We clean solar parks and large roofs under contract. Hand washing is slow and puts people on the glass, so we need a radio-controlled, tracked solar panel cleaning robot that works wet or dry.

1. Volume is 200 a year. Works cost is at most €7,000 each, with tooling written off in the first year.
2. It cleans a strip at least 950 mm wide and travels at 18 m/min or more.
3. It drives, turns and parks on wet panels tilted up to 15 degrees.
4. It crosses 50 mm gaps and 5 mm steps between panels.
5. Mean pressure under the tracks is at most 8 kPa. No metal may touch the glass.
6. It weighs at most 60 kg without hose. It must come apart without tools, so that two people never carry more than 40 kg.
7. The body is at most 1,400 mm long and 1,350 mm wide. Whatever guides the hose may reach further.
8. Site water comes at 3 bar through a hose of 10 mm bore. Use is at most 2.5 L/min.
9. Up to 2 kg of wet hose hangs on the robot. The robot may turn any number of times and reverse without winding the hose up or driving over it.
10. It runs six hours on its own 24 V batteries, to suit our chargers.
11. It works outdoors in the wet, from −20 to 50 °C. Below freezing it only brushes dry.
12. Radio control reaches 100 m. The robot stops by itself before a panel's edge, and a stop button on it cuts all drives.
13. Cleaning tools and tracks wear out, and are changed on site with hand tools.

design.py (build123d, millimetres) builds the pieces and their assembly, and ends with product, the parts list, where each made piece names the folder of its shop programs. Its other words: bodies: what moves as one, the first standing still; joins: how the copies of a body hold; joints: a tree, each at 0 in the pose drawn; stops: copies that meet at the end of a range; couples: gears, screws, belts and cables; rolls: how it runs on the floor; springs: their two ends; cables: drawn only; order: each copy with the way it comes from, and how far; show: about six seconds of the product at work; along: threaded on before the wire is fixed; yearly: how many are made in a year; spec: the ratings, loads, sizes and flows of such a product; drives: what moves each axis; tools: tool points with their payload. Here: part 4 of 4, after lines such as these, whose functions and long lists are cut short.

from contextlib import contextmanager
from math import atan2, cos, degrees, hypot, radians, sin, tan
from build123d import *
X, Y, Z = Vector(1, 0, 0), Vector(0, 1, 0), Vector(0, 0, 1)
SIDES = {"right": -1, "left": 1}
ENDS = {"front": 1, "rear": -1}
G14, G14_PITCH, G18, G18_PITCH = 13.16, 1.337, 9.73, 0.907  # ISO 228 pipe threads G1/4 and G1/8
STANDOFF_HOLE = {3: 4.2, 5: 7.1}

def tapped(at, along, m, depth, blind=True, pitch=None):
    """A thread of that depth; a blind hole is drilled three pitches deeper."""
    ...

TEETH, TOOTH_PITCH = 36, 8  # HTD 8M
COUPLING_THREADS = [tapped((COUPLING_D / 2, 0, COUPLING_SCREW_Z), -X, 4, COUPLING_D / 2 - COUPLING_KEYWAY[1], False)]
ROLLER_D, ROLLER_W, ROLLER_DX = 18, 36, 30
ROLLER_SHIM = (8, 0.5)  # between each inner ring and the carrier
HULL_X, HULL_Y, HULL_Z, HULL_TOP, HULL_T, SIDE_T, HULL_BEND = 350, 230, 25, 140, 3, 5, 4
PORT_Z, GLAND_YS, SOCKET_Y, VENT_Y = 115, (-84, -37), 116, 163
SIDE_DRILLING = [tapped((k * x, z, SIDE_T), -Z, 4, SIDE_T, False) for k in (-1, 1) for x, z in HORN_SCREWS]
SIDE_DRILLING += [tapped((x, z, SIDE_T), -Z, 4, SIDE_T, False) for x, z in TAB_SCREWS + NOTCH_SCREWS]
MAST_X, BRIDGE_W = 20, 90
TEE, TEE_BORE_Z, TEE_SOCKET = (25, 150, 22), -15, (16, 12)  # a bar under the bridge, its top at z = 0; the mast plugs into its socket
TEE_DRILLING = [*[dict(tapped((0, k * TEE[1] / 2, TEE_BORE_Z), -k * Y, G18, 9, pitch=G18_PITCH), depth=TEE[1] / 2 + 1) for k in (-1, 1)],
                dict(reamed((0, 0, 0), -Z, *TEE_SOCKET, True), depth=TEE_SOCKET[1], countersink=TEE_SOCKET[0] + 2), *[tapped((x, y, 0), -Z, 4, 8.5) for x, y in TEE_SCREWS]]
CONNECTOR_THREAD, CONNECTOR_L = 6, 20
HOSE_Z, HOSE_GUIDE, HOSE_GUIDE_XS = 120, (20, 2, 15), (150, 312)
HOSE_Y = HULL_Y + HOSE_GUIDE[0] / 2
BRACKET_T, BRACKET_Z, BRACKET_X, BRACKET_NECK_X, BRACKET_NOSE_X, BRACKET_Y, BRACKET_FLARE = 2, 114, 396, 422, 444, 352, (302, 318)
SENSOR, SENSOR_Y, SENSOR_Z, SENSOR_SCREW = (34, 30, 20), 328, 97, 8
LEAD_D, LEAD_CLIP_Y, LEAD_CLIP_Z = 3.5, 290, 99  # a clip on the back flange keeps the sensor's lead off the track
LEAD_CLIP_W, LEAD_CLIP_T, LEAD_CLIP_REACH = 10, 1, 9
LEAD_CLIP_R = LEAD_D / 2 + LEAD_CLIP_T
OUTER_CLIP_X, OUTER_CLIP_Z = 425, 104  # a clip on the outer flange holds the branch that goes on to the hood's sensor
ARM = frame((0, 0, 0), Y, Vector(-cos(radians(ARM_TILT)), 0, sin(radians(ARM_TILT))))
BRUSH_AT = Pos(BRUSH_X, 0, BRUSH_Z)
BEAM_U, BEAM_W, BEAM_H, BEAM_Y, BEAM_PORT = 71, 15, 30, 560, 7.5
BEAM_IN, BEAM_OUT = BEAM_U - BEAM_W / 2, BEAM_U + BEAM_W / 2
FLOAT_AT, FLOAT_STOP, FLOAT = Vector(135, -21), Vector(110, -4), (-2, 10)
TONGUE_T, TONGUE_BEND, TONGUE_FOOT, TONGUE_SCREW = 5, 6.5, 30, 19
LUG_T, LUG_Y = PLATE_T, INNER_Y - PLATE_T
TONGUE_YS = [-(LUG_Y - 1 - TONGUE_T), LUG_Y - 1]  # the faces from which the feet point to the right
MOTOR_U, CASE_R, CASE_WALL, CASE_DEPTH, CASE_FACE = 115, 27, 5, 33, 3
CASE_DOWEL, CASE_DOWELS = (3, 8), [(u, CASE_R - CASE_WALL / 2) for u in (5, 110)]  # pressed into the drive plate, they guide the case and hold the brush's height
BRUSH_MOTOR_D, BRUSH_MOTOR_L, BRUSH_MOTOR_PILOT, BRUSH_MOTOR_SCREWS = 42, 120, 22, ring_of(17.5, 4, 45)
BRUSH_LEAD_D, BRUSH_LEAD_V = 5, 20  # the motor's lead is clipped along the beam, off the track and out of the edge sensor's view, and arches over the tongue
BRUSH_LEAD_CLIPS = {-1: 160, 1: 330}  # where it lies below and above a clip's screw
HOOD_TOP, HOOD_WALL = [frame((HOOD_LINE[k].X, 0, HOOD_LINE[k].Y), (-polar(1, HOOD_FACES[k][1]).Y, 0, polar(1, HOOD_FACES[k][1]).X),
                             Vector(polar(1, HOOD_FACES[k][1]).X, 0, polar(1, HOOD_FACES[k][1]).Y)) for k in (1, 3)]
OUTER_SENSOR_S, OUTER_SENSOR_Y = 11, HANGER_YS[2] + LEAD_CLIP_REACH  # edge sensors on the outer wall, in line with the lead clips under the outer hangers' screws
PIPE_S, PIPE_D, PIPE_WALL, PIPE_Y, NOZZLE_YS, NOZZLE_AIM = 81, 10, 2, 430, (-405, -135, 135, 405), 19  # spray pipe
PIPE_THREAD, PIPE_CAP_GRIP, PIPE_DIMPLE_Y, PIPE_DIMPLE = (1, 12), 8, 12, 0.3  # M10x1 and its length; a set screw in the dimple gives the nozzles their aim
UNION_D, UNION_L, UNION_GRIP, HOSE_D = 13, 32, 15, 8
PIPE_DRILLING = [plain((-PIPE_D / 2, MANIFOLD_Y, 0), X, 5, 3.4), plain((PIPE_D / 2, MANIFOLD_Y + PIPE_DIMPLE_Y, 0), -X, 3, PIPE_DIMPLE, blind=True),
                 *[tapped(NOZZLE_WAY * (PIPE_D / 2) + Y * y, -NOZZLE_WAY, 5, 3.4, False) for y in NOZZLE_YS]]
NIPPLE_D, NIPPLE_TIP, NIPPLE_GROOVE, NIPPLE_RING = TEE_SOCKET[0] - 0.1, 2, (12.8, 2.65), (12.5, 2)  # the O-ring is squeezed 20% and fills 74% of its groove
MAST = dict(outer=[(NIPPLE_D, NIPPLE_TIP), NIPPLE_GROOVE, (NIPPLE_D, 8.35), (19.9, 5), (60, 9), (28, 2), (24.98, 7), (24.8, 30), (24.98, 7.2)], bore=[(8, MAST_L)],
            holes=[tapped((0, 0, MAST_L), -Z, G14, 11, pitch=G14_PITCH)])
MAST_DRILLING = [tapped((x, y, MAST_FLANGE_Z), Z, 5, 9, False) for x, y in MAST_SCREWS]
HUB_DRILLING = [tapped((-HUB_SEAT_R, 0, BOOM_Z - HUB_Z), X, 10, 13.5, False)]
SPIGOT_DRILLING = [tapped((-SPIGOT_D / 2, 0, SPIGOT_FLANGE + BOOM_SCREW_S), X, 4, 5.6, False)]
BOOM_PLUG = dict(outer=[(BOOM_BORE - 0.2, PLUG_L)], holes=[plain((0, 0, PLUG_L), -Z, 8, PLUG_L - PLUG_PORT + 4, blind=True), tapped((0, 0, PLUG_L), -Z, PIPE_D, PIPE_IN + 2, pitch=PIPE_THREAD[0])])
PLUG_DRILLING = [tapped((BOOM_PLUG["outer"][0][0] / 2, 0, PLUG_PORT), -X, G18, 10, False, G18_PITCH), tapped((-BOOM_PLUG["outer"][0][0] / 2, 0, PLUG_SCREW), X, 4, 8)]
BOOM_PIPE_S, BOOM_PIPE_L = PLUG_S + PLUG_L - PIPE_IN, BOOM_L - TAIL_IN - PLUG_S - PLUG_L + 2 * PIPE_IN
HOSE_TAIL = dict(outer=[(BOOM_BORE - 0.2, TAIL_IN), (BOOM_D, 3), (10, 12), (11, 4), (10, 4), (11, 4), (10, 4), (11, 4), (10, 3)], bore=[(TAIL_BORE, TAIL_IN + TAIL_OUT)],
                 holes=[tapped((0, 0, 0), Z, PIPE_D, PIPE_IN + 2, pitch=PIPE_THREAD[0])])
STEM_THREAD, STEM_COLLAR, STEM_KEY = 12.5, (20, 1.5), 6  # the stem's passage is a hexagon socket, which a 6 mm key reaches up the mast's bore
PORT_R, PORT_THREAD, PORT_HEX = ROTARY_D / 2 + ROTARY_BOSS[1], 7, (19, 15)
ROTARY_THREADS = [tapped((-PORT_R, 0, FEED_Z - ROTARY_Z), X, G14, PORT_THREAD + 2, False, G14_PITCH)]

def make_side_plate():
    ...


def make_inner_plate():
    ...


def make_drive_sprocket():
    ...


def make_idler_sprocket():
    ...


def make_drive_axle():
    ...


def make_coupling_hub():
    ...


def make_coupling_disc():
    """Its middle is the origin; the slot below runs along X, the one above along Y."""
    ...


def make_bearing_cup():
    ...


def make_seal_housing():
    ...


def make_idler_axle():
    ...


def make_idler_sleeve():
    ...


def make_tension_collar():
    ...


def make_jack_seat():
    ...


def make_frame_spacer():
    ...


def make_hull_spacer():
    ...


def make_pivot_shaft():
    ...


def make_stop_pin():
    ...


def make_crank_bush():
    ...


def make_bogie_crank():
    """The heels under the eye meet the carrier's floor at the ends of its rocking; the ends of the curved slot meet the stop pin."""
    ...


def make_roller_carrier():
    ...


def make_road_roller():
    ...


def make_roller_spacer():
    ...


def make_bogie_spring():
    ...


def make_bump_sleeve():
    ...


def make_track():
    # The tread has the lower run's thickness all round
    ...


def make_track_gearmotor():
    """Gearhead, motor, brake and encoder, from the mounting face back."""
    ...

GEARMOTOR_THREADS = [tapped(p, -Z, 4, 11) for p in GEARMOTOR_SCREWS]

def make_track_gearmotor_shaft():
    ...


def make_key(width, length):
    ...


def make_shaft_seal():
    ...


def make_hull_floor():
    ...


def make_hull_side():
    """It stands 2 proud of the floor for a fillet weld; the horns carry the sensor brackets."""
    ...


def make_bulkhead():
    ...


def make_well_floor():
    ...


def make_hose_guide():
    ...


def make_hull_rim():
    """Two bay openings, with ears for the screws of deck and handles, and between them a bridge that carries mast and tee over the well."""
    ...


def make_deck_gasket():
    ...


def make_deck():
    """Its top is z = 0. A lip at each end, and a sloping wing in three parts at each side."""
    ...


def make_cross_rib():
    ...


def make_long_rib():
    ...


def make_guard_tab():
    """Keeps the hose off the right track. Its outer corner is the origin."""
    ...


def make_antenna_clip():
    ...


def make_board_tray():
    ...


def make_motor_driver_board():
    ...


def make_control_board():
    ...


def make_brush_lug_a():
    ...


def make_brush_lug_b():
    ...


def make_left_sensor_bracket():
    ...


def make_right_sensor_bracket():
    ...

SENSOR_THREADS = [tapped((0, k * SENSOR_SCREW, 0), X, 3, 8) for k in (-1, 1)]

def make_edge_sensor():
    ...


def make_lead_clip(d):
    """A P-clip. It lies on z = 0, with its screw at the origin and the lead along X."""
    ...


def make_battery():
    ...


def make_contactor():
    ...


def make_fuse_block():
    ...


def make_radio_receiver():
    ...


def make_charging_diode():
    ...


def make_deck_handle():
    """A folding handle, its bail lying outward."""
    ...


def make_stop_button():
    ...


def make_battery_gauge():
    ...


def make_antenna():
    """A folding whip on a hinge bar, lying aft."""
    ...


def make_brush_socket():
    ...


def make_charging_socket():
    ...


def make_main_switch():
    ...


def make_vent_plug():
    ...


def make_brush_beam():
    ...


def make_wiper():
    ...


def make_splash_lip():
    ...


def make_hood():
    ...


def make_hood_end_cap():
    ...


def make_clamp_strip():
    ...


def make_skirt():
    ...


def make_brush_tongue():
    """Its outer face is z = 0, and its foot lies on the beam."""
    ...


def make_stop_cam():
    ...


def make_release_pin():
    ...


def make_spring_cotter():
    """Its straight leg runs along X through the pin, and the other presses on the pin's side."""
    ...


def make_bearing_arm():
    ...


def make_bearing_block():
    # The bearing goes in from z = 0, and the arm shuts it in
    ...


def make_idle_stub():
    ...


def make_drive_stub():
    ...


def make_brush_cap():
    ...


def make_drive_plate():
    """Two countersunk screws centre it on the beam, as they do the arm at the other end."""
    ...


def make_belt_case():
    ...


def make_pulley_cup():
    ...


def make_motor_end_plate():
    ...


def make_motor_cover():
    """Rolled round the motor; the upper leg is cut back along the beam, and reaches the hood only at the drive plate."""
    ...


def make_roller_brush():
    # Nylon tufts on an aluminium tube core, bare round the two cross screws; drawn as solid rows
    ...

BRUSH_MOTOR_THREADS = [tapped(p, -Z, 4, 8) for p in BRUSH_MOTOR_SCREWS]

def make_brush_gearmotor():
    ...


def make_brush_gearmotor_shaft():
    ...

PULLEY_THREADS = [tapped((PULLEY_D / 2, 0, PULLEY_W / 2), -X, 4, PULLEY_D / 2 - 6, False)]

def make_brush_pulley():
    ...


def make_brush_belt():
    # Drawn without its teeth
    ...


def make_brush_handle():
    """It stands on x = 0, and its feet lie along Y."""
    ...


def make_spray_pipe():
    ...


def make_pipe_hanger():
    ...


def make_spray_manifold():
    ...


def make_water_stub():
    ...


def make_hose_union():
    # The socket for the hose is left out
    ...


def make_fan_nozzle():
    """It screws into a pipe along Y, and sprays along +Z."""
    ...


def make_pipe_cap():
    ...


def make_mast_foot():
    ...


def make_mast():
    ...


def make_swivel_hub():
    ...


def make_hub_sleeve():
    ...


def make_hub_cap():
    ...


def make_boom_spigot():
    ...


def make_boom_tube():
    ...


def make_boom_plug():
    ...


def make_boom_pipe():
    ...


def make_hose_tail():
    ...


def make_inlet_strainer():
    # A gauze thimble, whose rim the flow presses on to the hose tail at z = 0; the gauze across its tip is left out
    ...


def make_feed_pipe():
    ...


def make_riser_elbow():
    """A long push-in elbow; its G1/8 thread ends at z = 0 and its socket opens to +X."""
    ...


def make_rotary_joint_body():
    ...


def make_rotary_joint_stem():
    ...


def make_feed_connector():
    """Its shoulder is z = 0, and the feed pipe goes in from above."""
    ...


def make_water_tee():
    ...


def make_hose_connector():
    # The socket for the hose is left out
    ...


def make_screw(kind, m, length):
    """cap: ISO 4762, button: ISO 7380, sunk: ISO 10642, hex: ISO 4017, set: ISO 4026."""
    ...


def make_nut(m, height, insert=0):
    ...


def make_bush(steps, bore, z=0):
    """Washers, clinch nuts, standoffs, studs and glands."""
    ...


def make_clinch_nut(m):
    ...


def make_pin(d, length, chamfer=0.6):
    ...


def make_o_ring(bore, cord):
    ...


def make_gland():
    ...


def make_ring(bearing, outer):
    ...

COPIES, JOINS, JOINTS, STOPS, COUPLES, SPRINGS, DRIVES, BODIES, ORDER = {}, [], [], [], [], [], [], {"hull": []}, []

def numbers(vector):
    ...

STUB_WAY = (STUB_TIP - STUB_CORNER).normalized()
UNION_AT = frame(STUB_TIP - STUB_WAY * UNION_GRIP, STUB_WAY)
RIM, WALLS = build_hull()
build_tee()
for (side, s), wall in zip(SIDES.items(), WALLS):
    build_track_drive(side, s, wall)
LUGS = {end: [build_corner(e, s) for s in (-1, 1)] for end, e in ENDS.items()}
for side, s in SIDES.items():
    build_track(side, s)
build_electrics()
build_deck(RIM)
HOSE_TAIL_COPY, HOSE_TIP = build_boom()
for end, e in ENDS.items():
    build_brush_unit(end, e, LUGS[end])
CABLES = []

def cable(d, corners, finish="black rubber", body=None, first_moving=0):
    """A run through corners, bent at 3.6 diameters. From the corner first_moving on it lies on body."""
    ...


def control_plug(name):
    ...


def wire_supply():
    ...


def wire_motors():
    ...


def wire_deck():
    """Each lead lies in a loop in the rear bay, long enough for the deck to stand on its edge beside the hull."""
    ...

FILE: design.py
def wire_end(end, e):
    """Sensor leads, brush lead and water hose at one end; the places are given as at the front."""
    turned = lambda points: [(e * x, e * y, z) for x, y, z in points]
    lane, port, lead_z, body = HULL_X + 35, HULL_X + 28, LEAD_CLIP_Z + LEAD_CLIP_REACH, f"{end} float"
    for k, (s, y) in enumerate(zip((-1, 1), GLAND_YS)):
        plug = control_plug(f"sensor {2 + e + k}")
        if e > 0:
            inside = [plug, (*plug[:2], 118 + 4 * k), (300, y, 118 + 4 * k), (325, y, PORT_Z)]
        else:
            side, z = 45 - 8 * k, 84 + 6 * k
            inside = [plug, (*plug[:2], z), (plug[0] - 12 + 22 * k, side, z), (-30, side, z), (-62, side, PORT_Z), (-200, side, PORT_Z), (-310, -y, PORT_Z)]
        under = [(lane, -15, PORT_Z), (lane, 12, 98), (lane, 180, 98)] * (s > 0)
        clipped = [(BRACKET_X - LEAD_CLIP_R, s * along, lead_z) for along in (LUG_Y, LEAD_CLIP_Y + 9)] + [(lane, s * (SENSOR_Y - 15), lead_z)]
        cable(LEAD_D, inside + turned([(lane, y, PORT_Z), *under, (lane, s * 215, 106), *clipped, (lane, s * SENSOR_Y, SENSOR_Z), (BRACKET_X + BRACKET_T, s * SENSOR_Y, SENSOR_Z)]))
        on_hood = lambda face, along, out: (BRUSH_AT * face * Pos(along, s * OUTER_SENSOR_Y, out)).position
        branch_y, branch_z = s * (BRACKET_Y + LEAD_CLIP_R), OUTER_CLIP_Z + LEAD_CLIP_REACH
        branch = [clipped[1], (390, branch_y, branch_z), (OUTER_CLIP_X + 12, branch_y, branch_z), (458, s * 359, 106)]
        over_hood = [on_hood(HOOD_TOP, -20, 5), on_hood(HOOD_TOP, 60, LEAD_CLIP_R), on_hood(HOOD_TOP, 100, LEAD_CLIP_R)]
        to_sensor = [on_hood(HOOD_WALL, along, SENSOR[0] / 2) for along in (-14, OUTER_SENSOR_S - SENSOR[2] / 2)]
        cable(LEAD_D, turned([*branch, *over_hood, *to_sensor]), body=body, first_moving=4)
    on_beam = lambda v, y, u=BEAM_OUT + LEAD_CLIP_T + BRUSH_LEAD_D / 2: (BRUSH_AT * ARM * Pos(u, v, y)).position
    in_clip = lambda k, *reach: [on_beam(k * LEAD_CLIP_REACH, BRUSH_LEAD_CLIPS[k] + dy) for dy in reach]
    slack = [(port, SOCKET_Y, PORT_Z), (port + 14, SOCKET_Y, PORT_Z), (435, SOCKET_Y - 14, 80)]
    over_tongue = [on_beam(BRUSH_LEAD_V, TONGUE_YS[1] + dy) for dy in (-TONGUE_FOOT - 6, 12)]
    to_motor = [on_beam(0, y, MOTOR_U) for y in (384, BEAM_Y - BRUSH_MOTOR_L)]
    cable(BRUSH_LEAD_D, turned([*slack, *in_clip(-1, -35, 12), *over_tongue, *in_clip(1, -12, 12), *to_motor]), body=body, first_moving=2)
    tip = (BRUSH_AT * UNION_AT * Pos(0, 0, UNION_L)).position
    well = [(MAST_X, e * (TEE[1] / 2 + CONNECTOR_L), HULL_TOP + TEE_BORE_Z), (MAST_X, e * HOSE_Y, HOSE_Z)]
    cable(HOSE_D, well + turned([(HULL_X + 10, HOSE_Y, HOSE_Z), (396, 192, HOSE_Z - 2), tip + STUB_WAY * 32, tip]), body=body, first_moving=4)


wire_supply()
wire_motors()
wire_deck()
for end, e in ENDS.items():
    wire_end(end, e)

# Water enters at the boom's tip, and leaves at the nozzles of both hoods.
NOZZLE_MOUTHS = [(place * Pos(0, 0, 13)).position for place in COPIES["Fan nozzle"][::len(NOZZLE_YS)]]
FLOWS = [{"of": "water", "bar": 3, "in": numbers(HOSE_TIP + X * 3), "out": numbers(mouth), "bore": 1} for mouth in NOZZLE_MOUTHS]


# ================================================================ What each piece is
PLATE, SHEET, PROFILE, STAINLESS = "aluminium 6061-T6", "aluminium 5052-H32", "aluminium 6063-T6", "stainless steel 303"
BLACK, WHITE = "#38383d paint", "#f2f2f2 paint"
DYED, ORANGE, BRIGHT = "#38383d anodised aluminium", "#e29a45 anodised aluminium", "aluminium"


def threads(holes, turned=None):
    """The threads of a list of holes, and those cut on a turned piece."""
    found = []
    for hole in [*holes, *(turned or {}).get("holes", [])]:
        if "tap" in hole:
            found.append({"male": False, "d": hole["tap"], "pitch": hole["pitch"], "from": numbers(hole["at"]), "to": numbers(Vector(hole["at"]) + Vector(hole["along"]) * hole["tap_depth"])})
    return found


def male(d, pitch, z0, z1, axis=Z):
    return {"male": True, "d": d, "pitch": pitch, "from": numbers(axis * z0), "to": numbers(axis * z1)}


def pipe_threads(start, end, axis):
    pitch, length = PIPE_THREAD
    return [male(PIPE_D, pitch, start, start + length, axis), male(PIPE_D, pitch, end - length, end, axis)]


def made(material, finish, **more):
    return {"material": material, "finish": finish, **more}


def bought(what, finish, material, grams, **more):
    return {"bought": what, "finish": finish, "material": material, "grams": grams, **more}


def standard(size, material="stainless steel 304"):
    # A screw with a sealing head has an O-ring under it, which isn't drawn
    return {"bought": size, "finish": "stainless", "material": material}


def sealed_bearing(size):
    return standard(f"BEARING {size}", "stainless steel 420")


TRACK_GEARMOTOR = "DC gear motor 52 mm, 24 V 100 W with suppression capacitors, 10 N m at 70 rpm after its 43:1 planetary gear, spring-applied brake, Hall encoder"
BRUSH_GEARMOTOR = "DC gear motor 42 mm, 24 V 100 W with suppression capacitors, 2.2 N m at 350 rpm after its 14:1 planetary gear, IP65"
ROTARY_JOINT = "water rotary joint G1/4 with a side port G1/4, stem with a 6 mm hexagon socket, 10 bar"
PIECES = {
    "Hull floor": made(SHEET, BLACK),
    "Hull side": made(SHEET, BLACK, threads=threads(SIDE_DRILLING)),
    "Bulkhead": made(SHEET, BLACK),
    "Well floor": made(SHEET, BLACK),
    "Hose guide": made(PROFILE, BLACK),
    "Hull rim": made(SHEET, BLACK),
    "Deck gasket": made("foam", "black rubber"),
    "Deck": made(SHEET, WHITE),
    "Cross rib": made(SHEET, WHITE),
    "Long rib": made(SHEET, WHITE),
    "Guard tab": made(SHEET, WHITE),
    "Antenna clip": made("acetal (POM)", "white plastic"),
    "Board tray": made(SHEET, BRIGHT),
    "Motor driver board": made("FR4", "green plastic"),
    "Control board": made("FR4", "green plastic"),
    "Brush lug A": made(PLATE, BLACK),
    "Brush lug B": made(PLATE, BLACK),
    "Left sensor bracket": made(SHEET, BLACK),
    "Right sensor bracket": made(SHEET, BLACK),
    "Side plate": made(PLATE, BLACK),
    "Inner plate": made(PLATE, BLACK),
    "Drive sprocket": made(PLATE, BRIGHT),
    "Idler sprocket": made(PLATE, BRIGHT),
    "Drive axle": made(STAINLESS, "stainless"),
    "Bearing cup": made(PLATE, BRIGHT),
    "Seal housing": made(PLATE, DYED),
    "Idler axle": made(STAINLESS, "stainless"),
    "Idler sleeve": made(PLATE, BRIGHT),
    "Tension collar": made(STAINLESS, "stainless"),
    "Jack seat": made(PLATE, DYED),
    "Frame spacer": made(PLATE, DYED),
    "Hull spacer": made(PLATE, BLACK),
    "Pivot shaft": made(STAINLESS, "stainless"),
    "Stop pin": made(STAINLESS, "blackened steel"),
    "Crank bush": made("acetal (POM)", "black plastic"),
    "Bogie crank": made(PLATE, BRIGHT),
    "Roller carrier": made(PLATE, "#b4b4ae anodised aluminium"),
    "Road roller": made("acetal (POM)", "black plastic"),
    "Roller spacer": made(PLATE, BRIGHT),
    "Bogie spring": made("stainless steel 304", "stainless"),
    "Bump sleeve": made("stainless steel 304", "stainless"),
    "Brush beam": made(PROFILE, DYED),
    "Hood": made(SHEET, WHITE),
    "Hood end cap": made(SHEET, WHITE),
    "Clamp strip": made(SHEET, WHITE),
    "Skirt": made("rubber EPDM", "#9a9a9a rubber"),
    "Brush tongue": made(SHEET, BLACK),
    "Stop cam": made(STAINLESS, "stainless"),
    "Release pin": made(STAINLESS, "stainless"),
    "Bearing arm": made(PLATE, BLACK),
    "Bearing block": made(PLATE, BLACK),
    "Idle stub": made(STAINLESS, "stainless"),
    "Drive stub": made(STAINLESS, "stainless"),
    "Brush cap": made(PLATE, BRIGHT),
    "Drive plate": made(PLATE, BLACK),
    "Belt case": made(PLATE, DYED),
    "Pulley cup": made(PLATE, BRIGHT),
    "Motor end plate": made(PLATE, BLACK),
    "Motor cover": made(SHEET, "#4a4a4e paint"),
    "Spray pipe": made(PROFILE, BRIGHT, threads=threads(PIPE_DRILLING) + pipe_threads(-PIPE_Y, PIPE_Y, Y)),
    "Pipe hanger": made(PLATE, BRIGHT),
    "Spray manifold": made(PLATE, BRIGHT),
    "Water stub": made(SHEET, WHITE),
    "Water tee": made(PLATE, BRIGHT, threads=threads(TEE_DRILLING)),
    "Mast foot": made(PLATE, "black paint"),
    "Mast": made(PLATE, DYED, threads=threads(MAST_DRILLING, MAST)),
    "Swivel hub": made(PLATE, DYED, threads=threads(HUB_DRILLING)),
    "Hub sleeve": made(PLATE, BRIGHT),
    "Hub cap": made(PLATE, BRIGHT),
    "Boom spigot": made("aluminium 7075-T6", DYED, threads=threads(SPIGOT_DRILLING)),
    "Boom tube": made(PLATE, DYED),
    "Boom plug": made(PLATE, BRIGHT, threads=threads(PLUG_DRILLING, BOOM_PLUG)),
    "Boom pipe": made(PROFILE, BRIGHT, threads=pipe_threads(0, BOOM_PIPE_L, Z)),
    "Hose tail": made(PLATE, ORANGE, threads=threads([], HOSE_TAIL)),
    "Feed pipe": made(PROFILE, ORANGE),
    "Track": bought("track belt 1632-8M, 70 wide, with V guide 12 x 5 and soft tread", "#2c2c2c rubber", "rubber EPDM", 1350),
    "Track gearmotor": bought(TRACK_GEARMOTOR, "zinc steel", "mild steel S235", 1900, threads=threads(GEARMOTOR_THREADS)),
    "Track gearmotor shaft": bought(TRACK_GEARMOTOR, "stainless", "stainless steel 420", 35),
    "Shaft seal": bought("radial shaft seal 12x22x7, two lips", "black rubber", "rubber NBR", 5),
    "Coupling hub": bought("hub of an Oldham coupling 30 mm, keyed bore 12", BRIGHT, "aluminium 7075-T6", 26, threads=threads(COUPLING_THREADS)),
    "Coupling disc": bought("disc of an Oldham coupling 30 mm, 13 N m rated, 26 at peak, 2 mm of offset", "black plastic", "acetal (POM)", 8),
    "Key 3x3x14": bought("parallel key DIN 6885 A 3x3x14", "stainless", "stainless steel 304", 1),
    "Key 4x4x20": bought("parallel key DIN 6885 A 4x4x20", "stainless", "stainless steel 304", 2.4),
    "Key 6x6x28": bought("parallel key DIN 6885 A 6x6x28", "stainless", "stainless steel 304", 7),
    "Battery": bought("lithium battery pack 24 V 26 Ah with protection board and thermistor", "#2b4f8c plastic", "ABS V0", 3950),
    "Contactor": bought("DC contactor 24 V coil, 50 A", "black plastic", "PBT-GF30 V0", 90),
    "Fuse block": bought("fuse block 32 V with bus bars, 40 A main fuse, five 15 A fuses, one 3 A and one 1 A fuse", "black plastic", "PBT-GF30 V0", 130),
    "Radio receiver": bought("radio receiver 2.4 GHz, 5 V, serial output, with fail-safe and antenna socket", "black plastic", "ABS", 20),
    "Charging diode": bought("blocking diode module 45 V 15 A, 0.5 W at 10 A", "black plastic", "PBT-GF30 V0", 20),
    "Edge sensor": bought("ultrasonic distance sensor 5 V, IP67", "black plastic", "PBT-GF30", 30, threads=threads(SENSOR_THREADS)),
    "Outer edge sensor": bought("ultrasonic distance sensor 5 V, IP67, with its lead from the top and a keyed plug", "black plastic", "PBT-GF30", 30, threads=threads(SENSOR_THREADS)),
    "Lead clip": bought("P-clip for a 3.5 mm lead, 10 wide, for M4, UV-stable", "black plastic", "PA6", 0.5),
    "Brush lead clip": bought("P-clip for a 5 mm lead, 10 wide, for M4, UV-stable", "black plastic", "PA6", 0.6),
    "Stop button": bought("emergency stop button 16 mm, twist to release, 24 V 3 A, IP65, with a keyed plug", "black plastic", "PA6", 25, threads=[male(16, 1.5, -14, 0)]),
    "Battery gauge": bought("battery gauge 24 V with red warning lamp, IP65, and a keyed plug", "black plastic", "PC", 10, threads=[male(12, 1.5, -12, 0)]),
    "Antenna": bought("folding antenna 2.4 GHz with an SMA plug", "#303034 plastic", "ASA", 35, threads=[male(12, 1.5, -12, 0)]),
    "Deck handle": bought("folding handle, 92 mm centres, for M5 from above, with seals under its feet", "chrome", "stainless steel 304", 60),
    "Brush socket": bought("keyed panel socket with its plug, 2 poles, 15 A, IP67", "black plastic", "PA6-GF30", 25, threads=[male(16, 1.5, -14, 0)]),
    "Main switch": bought("latching push switch 16 mm, 24 V 5 A, IP67", "stainless", "stainless steel 304", 15, threads=[male(16, 1.5, -14, 0)]),
    "Charging socket": bought("keyed panel inlet M20 with its cap, 3 pins, 15 A, IP67", "black plastic", "PA6-GF30", 20, threads=[male(20, 1.5, -16, 0)]),  # no brush plug fits it
    "Hose union": bought("straight push-in union for 8 mm tube and hose", "black plastic", "PBT-GF30", 5),
    "Spring cotter": bought("spring cotter DIN 11024, 2 mm wire", "stainless", "stainless spring steel 301", 3, flexible=True),
    "Vent plug": bought("membrane vent M16x1.5 with a splash hood", "black plastic", "PA6", 8, threads=[male(16, 1.5, -14, 0)]),
    "Hose connector": bought("push-in connector G1/8 for 8 mm hose", "black plastic", "PBT-GF30", 6, threads=[male(G18, G18_PITCH, -CONNECTOR_THREAD, 0)]),
    "Mast O-ring": {"bought": "ORING 12.5x2", "finish": "black rubber", "material": "rubber EPDM"},
    "Rotary joint body": bought(ROTARY_JOINT, "brass", "brass CW617N", 210, threads=threads(ROTARY_THREADS)),
    "Rotary joint stem": bought(ROTARY_JOINT, "stainless", "stainless steel 303", 20, threads=[male(G14, G14_PITCH, -STEM_THREAD, 0)]),
    "Feed connector": bought("push-in connector G1/4 for 12 mm tube", "stainless", "stainless steel 303", 28, threads=[male(G14, G14_PITCH, -PORT_THREAD, 0)]),
    "Riser elbow": bought("long push-in elbow G1/8 for 12 mm tube", ORANGE, "aluminium 6061-T6", 12, threads=[male(G18, G18_PITCH, 0, 8)]),
    "Roller brush": bought("roller brush 102 x 1100, nylon bristles on an aluminium tube core", "#e4e4e4 plastic", "PA6", 2400),
    "Brush gearmotor": bought(BRUSH_GEARMOTOR, "zinc steel", "mild steel S235", 900, threads=threads(BRUSH_MOTOR_THREADS)),
    "Brush gearmotor shaft": bought(BRUSH_GEARMOTOR, "stainless", "stainless steel 420", 30),
    "Brush pulley": bought("timing pulley 24-5M-15, keyed bore 10", BRIGHT, "aluminium 6061-T6", 48, threads=threads(PULLEY_THREADS)),
    "Brush belt": bought("timing belt 350-5M-15", "black rubber", "rubber CR", 20),
    "Brush handle": bought("bridge handle, 110 mm centres", "#d98f35 plastic", "ASA", 35),
    "Wiper": bought("two-lip squeegee profile, cut to length", "black rubber", "rubber EPDM", 260),
    "Splash lip": bought("one-lip squeegee profile, cut to length", "black rubber", "rubber EPDM", 130),
    "Fan nozzle": bought("screw-in fan nozzle M5, 0.23 L/min at 3 bar, 110 degrees", "black plastic", "PVC", 1, threads=[male(5, 0.8, 1.7, PIPE_D / 2)]),
    "Pipe cap": bought("screw cap M10x1 with a seal", "black plastic", "PVC", 1, threads=threads([tapped((0, 0, 0), Z, PIPE_D, PIPE_CAP_GRIP, pitch=PIPE_THREAD[0])])),
    "Inlet strainer": bought("thimble strainer for a 7 mm bore, 0.25 mm gauze", "stainless", "stainless steel 304", 1),
    "Cable gland": {"bought": "GLAND M12", "finish": "black plastic"},
    "Dowel 6x55": standard("ISO2338 6x55"),  # tolerance h8, so that it slides through the bearings
    "Dowel 3x8": standard("ISO2338 3x8"),
    "Shim 6x8": bought("shim ring 6x8x0.5", "stainless", "stainless steel 304", 0.1),
    "Stud M4x12": standard("STUD M4x12"),
    "Stud M5x15": standard("STUD M5x15"),
    "Standoff M3x10": standard("STANDOFF M3x10"),
    "Standoff M5x6": standard("STANDOFF M5x6"),
    "Clinch nut M4": standard("CLINCH M4"),
    "Clinch nut M5": standard("CLINCH M5"),
    "Clinch nut M6": standard("CLINCH M6"),
    "Nut M4": standard("ISO4032 M4"),
    "Nut M5": standard("ISO4032 M5"),
    "Lock nut M4": standard("ISO10511 M4"),
    "Lock nut M5": standard("ISO7040 M5"),
    "Thin nut M12": standard("ISO4035 M12x1.5"),
    "Thin nut M16": standard("ISO4035 M16x1.5"),
    "Thin nut M20": standard("ISO4035 M20x1.5"),
    "Washer M3": standard("ISO7089 M3"),
    "Washer M4": standard("ISO7089 M4"),
    "Washer M6": standard("ISO7089 M6"),
    "Bearing 686 inner ring": sealed_bearing("686"),
    "Bearing 686 outer ring": sealed_bearing("686"),
    "Bearing 6800 inner ring": sealed_bearing("6800"),
    "Bearing 6800 outer ring": sealed_bearing("6800"),
    "Bearing 6901 inner ring": sealed_bearing("6901"),
    "Bearing 6901 outer ring": sealed_bearing("6901"),
    "Bearing 6902 inner ring": sealed_bearing("6902"),
    "Bearing 6902 outer ring": sealed_bearing("6902"),
    "Bearing 6805 inner ring": sealed_bearing("6805"),
    "Bearing 6805 outer ring": sealed_bearing("6805"),
    "Button screw M3x6": standard("ISO7380 M3x6"),
    "Button screw M3x8": standard("ISO7380 M3x8"),
    "Button screw M3x8, sealing head": standard("ISO7380 M3x8"),
    "Button screw M3x12, thread lock": standard("ISO7380 M3x12"),
    "Button screw M4x6, thread lock": standard("ISO7380 M4x6"),
    "Button screw M4x6, locking patch": dict(standard("ISO7380 M4x6"), finish="blackened steel"),
    "Button screw M4x8, thread lock": standard("ISO7380 M4x8"),

    "Button screw M4x10, thread lock": standard("ISO7380 M4x10"),
    "Button screw M4x12": standard("ISO7380 M4x12"),
    "Button screw M5x8, sealing head": standard("ISO7380 M5x8"),
    "Button screw M5x12, locking patch": standard("ISO7380 M5x12"),
    "Button screw M5x20, thread lock": standard("ISO7380 M5x20"),
    "Button screw M6x16, thread lock": standard("ISO7380 M6x16"),
    "Button screw M6x16, locking patch": dict(standard("ISO7380 M6x16"), finish="blackened steel"),
    "Cap screw M3x6": standard("ISO4762 M3x6"),
    "Cap screw M3x12, locking patch": standard("ISO4762 M3x12"),
    "Cap screw M4x20": standard("ISO4762 M4x20"),
    "Cap screw M4x25": standard("ISO4762 M4x25"),
    "Cap screw M4x35, sealing head": standard("ISO4762 M4x35"),
    "Cap screw M5x14, sealing head": standard("ISO4762 M5x14"),
    "Cap screw M5x14, thread lock": standard("ISO4762 M5x14"),
    "Cap screw M5x20": standard("ISO4762 M5x20"),
    "Cap screw M5x25": standard("ISO4762 M5x25"),
    "Cap screw M6x30, thread lock": standard("ISO4762 M6x30"),
    "Cap screw M6x110, thread lock": standard("ISO4762 M6x110"),
    "Cap screw M10x70, thread lock": standard("ISO4762 M10x70"),
    "Countersunk screw M3x10, thread lock": standard("ISO10642 M3x10"),
    "Countersunk screw M4x12, thread lock": standard("ISO10642 M4x12"),
    "Countersunk screw M5x12, thread lock": standard("ISO10642 M5x12"),
    "Countersunk screw M5x20, thread lock": standard("ISO10642 M5x20"),
    "Countersunk screw M6x25, thread lock": standard("ISO10642 M6x25"),
    "Hex bolt M4x60, thread lock": standard("ISO4017 M4x60"),
    "Hex bolt M5x40": standard("ISO4017 M5x40"),
    "Hex bolt M8x35": standard("ISO4017 M8x35"),
    "Set screw M3x4, thread lock": standard("ISO4026 M3x4"),
    "Set screw M3x6, thread lock": standard("ISO4026 M3x6"),
    "Set screw M4x6, thread lock": standard("ISO4026 M4x6"),
    "Set screw M4x8, thread lock": standard("ISO4026 M4x8"),
    "Set screw M5x8, thread lock": standard("ISO4026 M5x8"),
    "Set screw M6x12, thread lock": standard("ISO4026 M6x12"),
}
for name, piece in PIECES.items():
    if "bought" not in piece:
        piece["folder"] = name.lower().replace(" ", "_")


def copies(name, piece):
    return [place * piece for place in COPIES[name]]


def at_work(distance, turns, boom, lift=0):
    sprockets = {f"{side} track": round(360 * distance / (TEETH * TOOTH_PITCH), 1) for side in SIDES}
    rollers = {joint["name"]: round(degrees(2 * distance / ROLLER_D), 1) for joint in JOINTS if "roller" in joint["name"]}
    brushes = {key: value for end in ENDS for key, value in ((f"{end} brush", -360 * turns), (f"{end} float", lift))}
    return {"roll": distance, "boom": boom, **sprockets, **rollers, **brushes}


if __name__ == "__main__":
    assembly = Compound(children=[
        *copies("Hull floor", make_hull_floor()),  # Hull floor
        *copies("Hull side", make_hull_side()),  # Hull side
        *copies("Bulkhead", make_bulkhead()),  # Bulkhead
        *copies("Well floor", make_well_floor()),  # Well floor
        *copies("Hose guide", make_hose_guide()),  # Hose guide
        *copies("Hull rim", make_hull_rim()),  # Hull rim
        *copies("Deck gasket", make_deck_gasket()),  # Deck gasket
        *copies("Deck", make_deck()),  # Deck
        *copies("Cross rib", make_cross_rib()),  # Cross rib
        *copies("Long rib", make_long_rib()),  # Long rib
        *copies("Guard tab", make_guard_tab()),  # Guard tab
        *copies("Antenna clip", make_antenna_clip()),  # Antenna clip
        *copies("Board tray", make_board_tray()),  # Board tray
        *copies("Motor driver board", make_motor_driver_board()),  # Motor driver board
        *copies("Control board", make_control_board()),  # Control board
        *copies("Brush lug A", make_brush_lug_a()),  # Brush lug A
        *copies("Brush lug B", make_brush_lug_b()),  # Brush lug B
        *copies("Left sensor bracket", make_left_sensor_bracket()),  # Left sensor bracket
        *copies("Right sensor bracket", make_right_sensor_bracket()),  # Right sensor bracket
        *copies("Side plate", make_side_plate()),  # Side plate
        *copies("Inner plate", make_inner_plate()),  # Inner plate
        *copies("Drive sprocket", make_drive_sprocket()),  # Drive sprocket
        *copies("Idler sprocket", make_idler_sprocket()),  # Idler sprocket
        *copies("Drive axle", make_drive_axle()),  # Drive axle
        *copies("Bearing cup", make_bearing_cup()),  # Bearing cup
        *copies("Seal housing", make_seal_housing()),  # Seal housing
        *copies("Idler axle", make_idler_axle()),  # Idler axle
        *copies("Idler sleeve", make_idler_sleeve()),  # Idler sleeve
        *copies("Tension collar", make_tension_collar()),  # Tension collar
        *copies("Jack seat", make_jack_seat()),  # Jack seat
        *copies("Frame spacer", make_frame_spacer()),  # Frame spacer
        *copies("Hull spacer", make_hull_spacer()),  # Hull spacer
        *copies("Pivot shaft", make_pivot_shaft()),  # Pivot shaft
        *copies("Stop pin", make_stop_pin()),  # Stop pin
        *copies("Crank bush", make_crank_bush()),  # Crank bush
        *copies("Bogie crank", make_bogie_crank()),  # Bogie crank
        *copies("Roller carrier", make_roller_carrier()),  # Roller carrier
        *copies("Road roller", make_road_roller()),  # Road roller
        *copies("Roller spacer", make_roller_spacer()),  # Roller spacer
        *copies("Bogie spring", make_bogie_spring()),  # Bogie spring
        *copies("Bump sleeve", make_bump_sleeve()),  # Bump sleeve
        *copies("Brush beam", make_brush_beam()),  # Brush beam
        *copies("Hood", make_hood()),  # Hood
        *copies("Hood end cap", make_hood_end_cap()),  # Hood end cap
        *copies("Clamp strip", make_clamp_strip()),  # Clamp strip
        *copies("Skirt", make_skirt()),  # Skirt
        *copies("Brush tongue", make_brush_tongue()),  # Brush tongue
        *copies("Stop cam", make_stop_cam()),  # Stop cam
        *copies("Release pin", make_release_pin()),  # Release pin
        *copies("Bearing arm", make_bearing_arm()),  # Bearing arm
        *copies("Bearing block", make_bearing_block()),  # Bearing block
        *copies("Idle stub", make_idle_stub()),  # Idle stub
        *copies("Drive stub", make_drive_stub()),  # Drive stub
        *copies("Brush cap", make_brush_cap()),  # Brush cap
        *copies("Drive plate", make_drive_plate()),  # Drive plate
        *copies("Belt case", make_belt_case()),  # Belt case
        *copies("Pulley cup", make_pulley_cup()),  # Pulley cup
        *copies("Motor end plate", make_motor_end_plate()),  # Motor end plate
        *copies("Motor cover", make_motor_cover()),  # Motor cover
        *copies("Spray pipe", make_spray_pipe()),  # Spray pipe
        *copies("Pipe hanger", make_pipe_hanger()),  # Pipe hanger
        *copies("Spray manifold", make_spray_manifold()),  # Spray manifold
        *copies("Water stub", make_water_stub()),  # Water stub
        *copies("Water tee", make_water_tee()),  # Water tee
        *copies("Mast foot", make_mast_foot()),  # Mast foot
        *copies("Mast", make_mast()),  # Mast
        *copies("Swivel hub", make_swivel_hub()),  # Swivel hub
        *copies("Hub sleeve", make_hub_sleeve()),  # Hub sleeve
        *copies("Hub cap", make_hub_cap()),  # Hub cap
        *copies("Boom spigot", make_boom_spigot()),  # Boom spigot
        *copies("Boom tube", make_boom_tube()),  # Boom tube
        *copies("Boom plug", make_boom_plug()),  # Boom plug
        *copies("Boom pipe", make_boom_pipe()),  # Boom pipe
        *copies("Hose tail", make_hose_tail()),  # Hose tail
        *copies("Feed pipe", make_feed_pipe()),  # Feed pipe
        *copies("Track", make_track()),  # Track
        *copies("Track gearmotor", make_track_gearmotor()),  # Track gearmotor
        *copies("Track gearmotor shaft", make_track_gearmotor_shaft()),  # Track gearmotor shaft
        *copies("Shaft seal", make_shaft_seal()),  # Shaft seal
        *copies("Coupling hub", make_coupling_hub()),  # Coupling hub
        *copies("Coupling disc", make_coupling_disc()),  # Coupling disc
        *copies("Key 3x3x14", make_key(3, 14)),  # Key 3x3x14
        *copies("Key 4x4x20", make_key(4, 20)),  # Key 4x4x20
        *copies("Key 6x6x28", make_key(6, 28)),  # Key 6x6x28
        *copies("Battery", make_battery()),  # Battery
        *copies("Contactor", make_contactor()),  # Contactor
        *copies("Fuse block", make_fuse_block()),  # Fuse block
        *copies("Radio receiver", make_radio_receiver()),  # Radio receiver
        *copies("Charging diode", make_charging_diode()),  # Charging diode
        *copies("Edge sensor", make_edge_sensor()),  # Edge sensor
        *copies("Outer edge sensor", make_edge_sensor()),  # Outer edge sensor
        *copies("Lead clip", make_lead_clip(LEAD_D)),  # Lead clip
        *copies("Brush lead clip", make_lead_clip(BRUSH_LEAD_D)),  # Brush lead clip
        *copies("Stop button", make_stop_button()),  # Stop button
        *copies("Battery gauge", make_battery_gauge()),  # Battery gauge
        *copies("Antenna", make_antenna()),  # Antenna
        *copies("Deck handle", make_deck_handle()),  # Deck handle
        *copies("Brush socket", make_brush_socket()),  # Brush socket
        *copies("Main switch", make_main_switch()),  # Main switch
        *copies("Charging socket", make_charging_socket()),  # Charging socket
        *copies("Hose union", make_hose_union()),  # Hose union
        *copies("Spring cotter", make_spring_cotter()),  # Spring cotter
        *copies("Vent plug", make_vent_plug()),  # Vent plug
        *copies("Hose connector", make_hose_connector()),  # Hose connector
        *copies("Mast O-ring", make_o_ring(*NIPPLE_RING)),  # Mast O-ring
        *copies("Rotary joint body", make_rotary_joint_body()),  # Rotary joint body
        *copies("Rotary joint stem", make_rotary_joint_stem()),  # Rotary joint stem
        *copies("Feed connector", make_feed_connector()),  # Feed connector
        *copies("Riser elbow", make_riser_elbow()),  # Riser elbow
        *copies("Roller brush", make_roller_brush()),  # Roller brush
        *copies("Brush gearmotor", make_brush_gearmotor()),  # Brush gearmotor
        *copies("Brush gearmotor shaft", make_brush_gearmotor_shaft()),  # Brush gearmotor shaft
        *copies("Brush pulley", make_brush_pulley()),  # Brush pulley
        *copies("Brush belt", make_brush_belt()),  # Brush belt
        *copies("Brush handle", make_brush_handle()),  # Brush handle
        *copies("Wiper", make_wiper()),  # Wiper
        *copies("Splash lip", make_splash_lip()),  # Splash lip
        *copies("Fan nozzle", make_fan_nozzle()),  # Fan nozzle
        *copies("Pipe cap", make_pipe_cap()),  # Pipe cap
        *copies("Inlet strainer", make_inlet_strainer()),  # Inlet strainer
        *copies("Cable gland", make_gland()),  # Cable gland
        *copies("Dowel 6x55", make_pin(6, 55)),  # Dowel 6x55
        *copies("Dowel 3x8", make_pin(*CASE_DOWEL, 0.3)),  # Dowel 3x8
        *copies("Shim 6x8", make_bush([ROLLER_SHIM], 6.1)),  # Shim 6x8
        *copies("Stud M4x12", make_bush([(4, 12)], 0)),  # Stud M4x12
        *copies("Stud M5x15", make_bush([(5, 15)], 0)),  # Stud M5x15
        *copies("Standoff M3x10", make_bush([(STANDOFF_HOLE[3], 10)], 3)),  # Standoff M3x10
        *copies("Standoff M5x6", make_bush([(STANDOFF_HOLE[5], 6)], 5)),  # Standoff M5x6
        *copies("Clinch nut M4", make_clinch_nut(4)),  # Clinch nut M4
        *copies("Clinch nut M5", make_clinch_nut(5)),  # Clinch nut M5
        *copies("Clinch nut M6", make_clinch_nut(6)),  # Clinch nut M6
        *copies("Nut M4", make_nut(4, 3.2)),  # Nut M4
        *copies("Nut M5", make_nut(5, 4.7)),  # Nut M5
        *copies("Lock nut M4", make_nut(4, 3.2, 1.8)),  # Lock nut M4
        *copies("Lock nut M5", make_nut(5, 4.7, 1.5)),  # Lock nut M5
        *copies("Thin nut M12", make_nut(12, 6)),  # Thin nut M12
        *copies("Thin nut M16", make_nut(16, 8)),  # Thin nut M16
        *copies("Thin nut M20", make_nut(20, 10)),  # Thin nut M20
        *copies("Washer M3", make_bush([(7, 0.5)], 3.2)),  # Washer M3
        *copies("Washer M4", make_bush([(9, 0.8)], 4.3)),  # Washer M4
        *copies("Washer M6", make_bush([(12, 1.6)], 6.4)),  # Washer M6
        *copies("Bearing 686 inner ring", make_ring("686", False)),  # Bearing 686 inner ring
        *copies("Bearing 686 outer ring", make_ring("686", True)),  # Bearing 686 outer ring
        *copies("Bearing 6800 inner ring", make_ring("6800", False)),  # Bearing 6800 inner ring
        *copies("Bearing 6800 outer ring", make_ring("6800", True)),  # Bearing 6800 outer ring
        *copies("Bearing 6901 inner ring", make_ring("6901", False)),  # Bearing 6901 inner ring
        *copies("Bearing 6901 outer ring", make_ring("6901", True)),  # Bearing 6901 outer ring
        *copies("Bearing 6902 inner ring", make_ring("6902", False)),  # Bearing 6902 inner ring
        *copies("Bearing 6902 outer ring", make_ring("6902", True)),  # Bearing 6902 outer ring
        *copies("Bearing 6805 inner ring", make_ring("6805", False)),  # Bearing 6805 inner ring
        *copies("Bearing 6805 outer ring", make_ring("6805", True)),  # Bearing 6805 outer ring
        *copies("Button screw M3x6", make_screw("button", 3, 6)),  # Button screw M3x6
        *copies("Button screw M3x8", make_screw("button", 3, 8)),  # Button screw M3x8
        *copies("Button screw M3x8, sealing head", make_screw("button", 3, 8)),  # Button screw M3x8, sealing head
        *copies("Button screw M3x12, thread lock", make_screw("button", 3, 12)),  # Button screw M3x12, thread lock
        *copies("Button screw M4x6, thread lock", make_screw("button", 4, 6)),  # Button screw M4x6, thread lock
        *copies("Button screw M4x6, locking patch", make_screw("button", 4, 6)),  # Button screw M4x6, locking patch
        *copies("Button screw M4x8, thread lock", make_screw("button", 4, 8)),  # Button screw M4x8, thread lock
        *copies("Button screw M4x10, thread lock", make_screw("button", 4, 10)),  # Button screw M4x10, thread lock
        *copies("Button screw M4x12", make_screw("button", 4, 12)),  # Button screw M4x12
        *copies("Button screw M5x8, sealing head", make_screw("button", 5, 8)),  # Button screw M5x8, sealing head
        *copies("Button screw M5x12, locking patch", make_screw("button", 5, 12)),  # Button screw M5x12, locking patch
        *copies("Button screw M5x20, thread lock", make_screw("button", 5, 20)),  # Button screw M5x20, thread lock
        *copies("Button screw M6x16, thread lock", make_screw("button", 6, 16)),  # Button screw M6x16, thread lock
        *copies("Button screw M6x16, locking patch", make_screw("button", 6, 16)),  # Button screw M6x16, locking patch
        *copies("Cap screw M3x6", make_screw("cap", 3, 6)),  # Cap screw M3x6
        *copies("Cap screw M3x12, locking patch", make_screw("cap", 3, 12)),  # Cap screw M3x12, locking patch
        *copies("Cap screw M4x20", make_screw("cap", 4, 20)),  # Cap screw M4x20
        *copies("Cap screw M4x25", make_screw("cap", 4, 25)),  # Cap screw M4x25
        *copies("Cap screw M4x35, sealing head", make_screw("cap", 4, 35)),  # Cap screw M4x35, sealing head
        *copies("Cap screw M5x14, sealing head", make_screw("cap", 5, 14)),  # Cap screw M5x14, sealing head
        *copies("Cap screw M5x14, thread lock", make_screw("cap", 5, 14)),  # Cap screw M5x14, thread lock
        *copies("Cap screw M5x20", make_screw("cap", 5, 20)),  # Cap screw M5x20
        *copies("Cap screw M5x25", make_screw("cap", 5, 25)),  # Cap screw M5x25
        *copies("Cap screw M6x30, thread lock", make_screw("cap", 6, 30)),  # Cap screw M6x30, thread lock
        *copies("Cap screw M6x110, thread lock", make_screw("cap", 6, 110)),  # Cap screw M6x110, thread lock
        *copies("Cap screw M10x70, thread lock", make_screw("cap", 10, 70)),  # Cap screw M10x70, thread lock
        *copies("Countersunk screw M3x10, thread lock", make_screw("sunk", 3, 10)),  # Countersunk screw M3x10, thread lock
        *copies("Countersunk screw M4x12, thread lock", make_screw("sunk", 4, 12)),  # Countersunk screw M4x12, thread lock
        *copies("Countersunk screw M5x12, thread lock", make_screw("sunk", 5, 12)),  # Countersunk screw M5x12, thread lock
        *copies("Countersunk screw M5x20, thread lock", make_screw("sunk", 5, 20)),  # Countersunk screw M5x20, thread lock
        *copies("Countersunk screw M6x25, thread lock", make_screw("sunk", 6, 25)),  # Countersunk screw M6x25, thread lock
        *copies("Hex bolt M4x60, thread lock", make_screw("hex", 4, 60)),  # Hex bolt M4x60, thread lock
        *copies("Hex bolt M5x40", make_screw("hex", 5, 40)),  # Hex bolt M5x40
        *copies("Hex bolt M8x35", make_screw("hex", 8, 35)),  # Hex bolt M8x35
        *copies("Set screw M3x4, thread lock", make_screw("set", 3, 4)),  # Set screw M3x4, thread lock
        *copies("Set screw M3x6, thread lock", make_screw("set", 3, 6)),  # Set screw M3x6, thread lock
        *copies("Set screw M4x6, thread lock", make_screw("set", 4, 6)),  # Set screw M4x6, thread lock
        *copies("Set screw M4x8, thread lock", make_screw("set", 4, 8)),  # Set screw M4x8, thread lock
        *copies("Set screw M5x8, thread lock", make_screw("set", 5, 8)),  # Set screw M5x8, thread lock
        *copies("Set screw M6x12, thread lock", make_screw("set", 6, 12)),  # Set screw M6x12, thread lock
    ])

product = {
    "name": "Tracked solar panel cleaning robot",
    "yearly": 200,
    "pieces": PIECES,
    "bodies": BODIES,
    "joins": JOINS,
    "joints": JOINTS,
    "stops": STOPS,
    "couples": COUPLES,
    "springs": SPRINGS,
    "drives": DRIVES,
    "rolls": {"along": [1, 0, 0], "wheels": []},  # it runs on its two tracks, which the front sprockets drive
    "tools": [{"on": HOSE_TAIL_COPY, "at": numbers(HOSE_TIP), "payload_kg": 2}],  # the wet hose that hangs on the boom
    "cables": CABLES,
    "order": ORDER,
    "show": [{"move": at_work(0, 2, boom=40), "seconds": 1},
             {"move": at_work(600, 8, boom=-50), "seconds": 2.2, "steady": True},
             {"move": at_work(600, 10, boom=-50, lift=FLOAT[1]), "seconds": 0.8},
             {"move": at_work(0, 16, boom=150), "seconds": 2.2, "steady": True}],
    "spec": {"grams": 48300, "volts": 24, "watts": 200, "run_hours": 6, "use": "outdoor, wet", "celsius": [-20, 50], "flows": FLOWS},
}
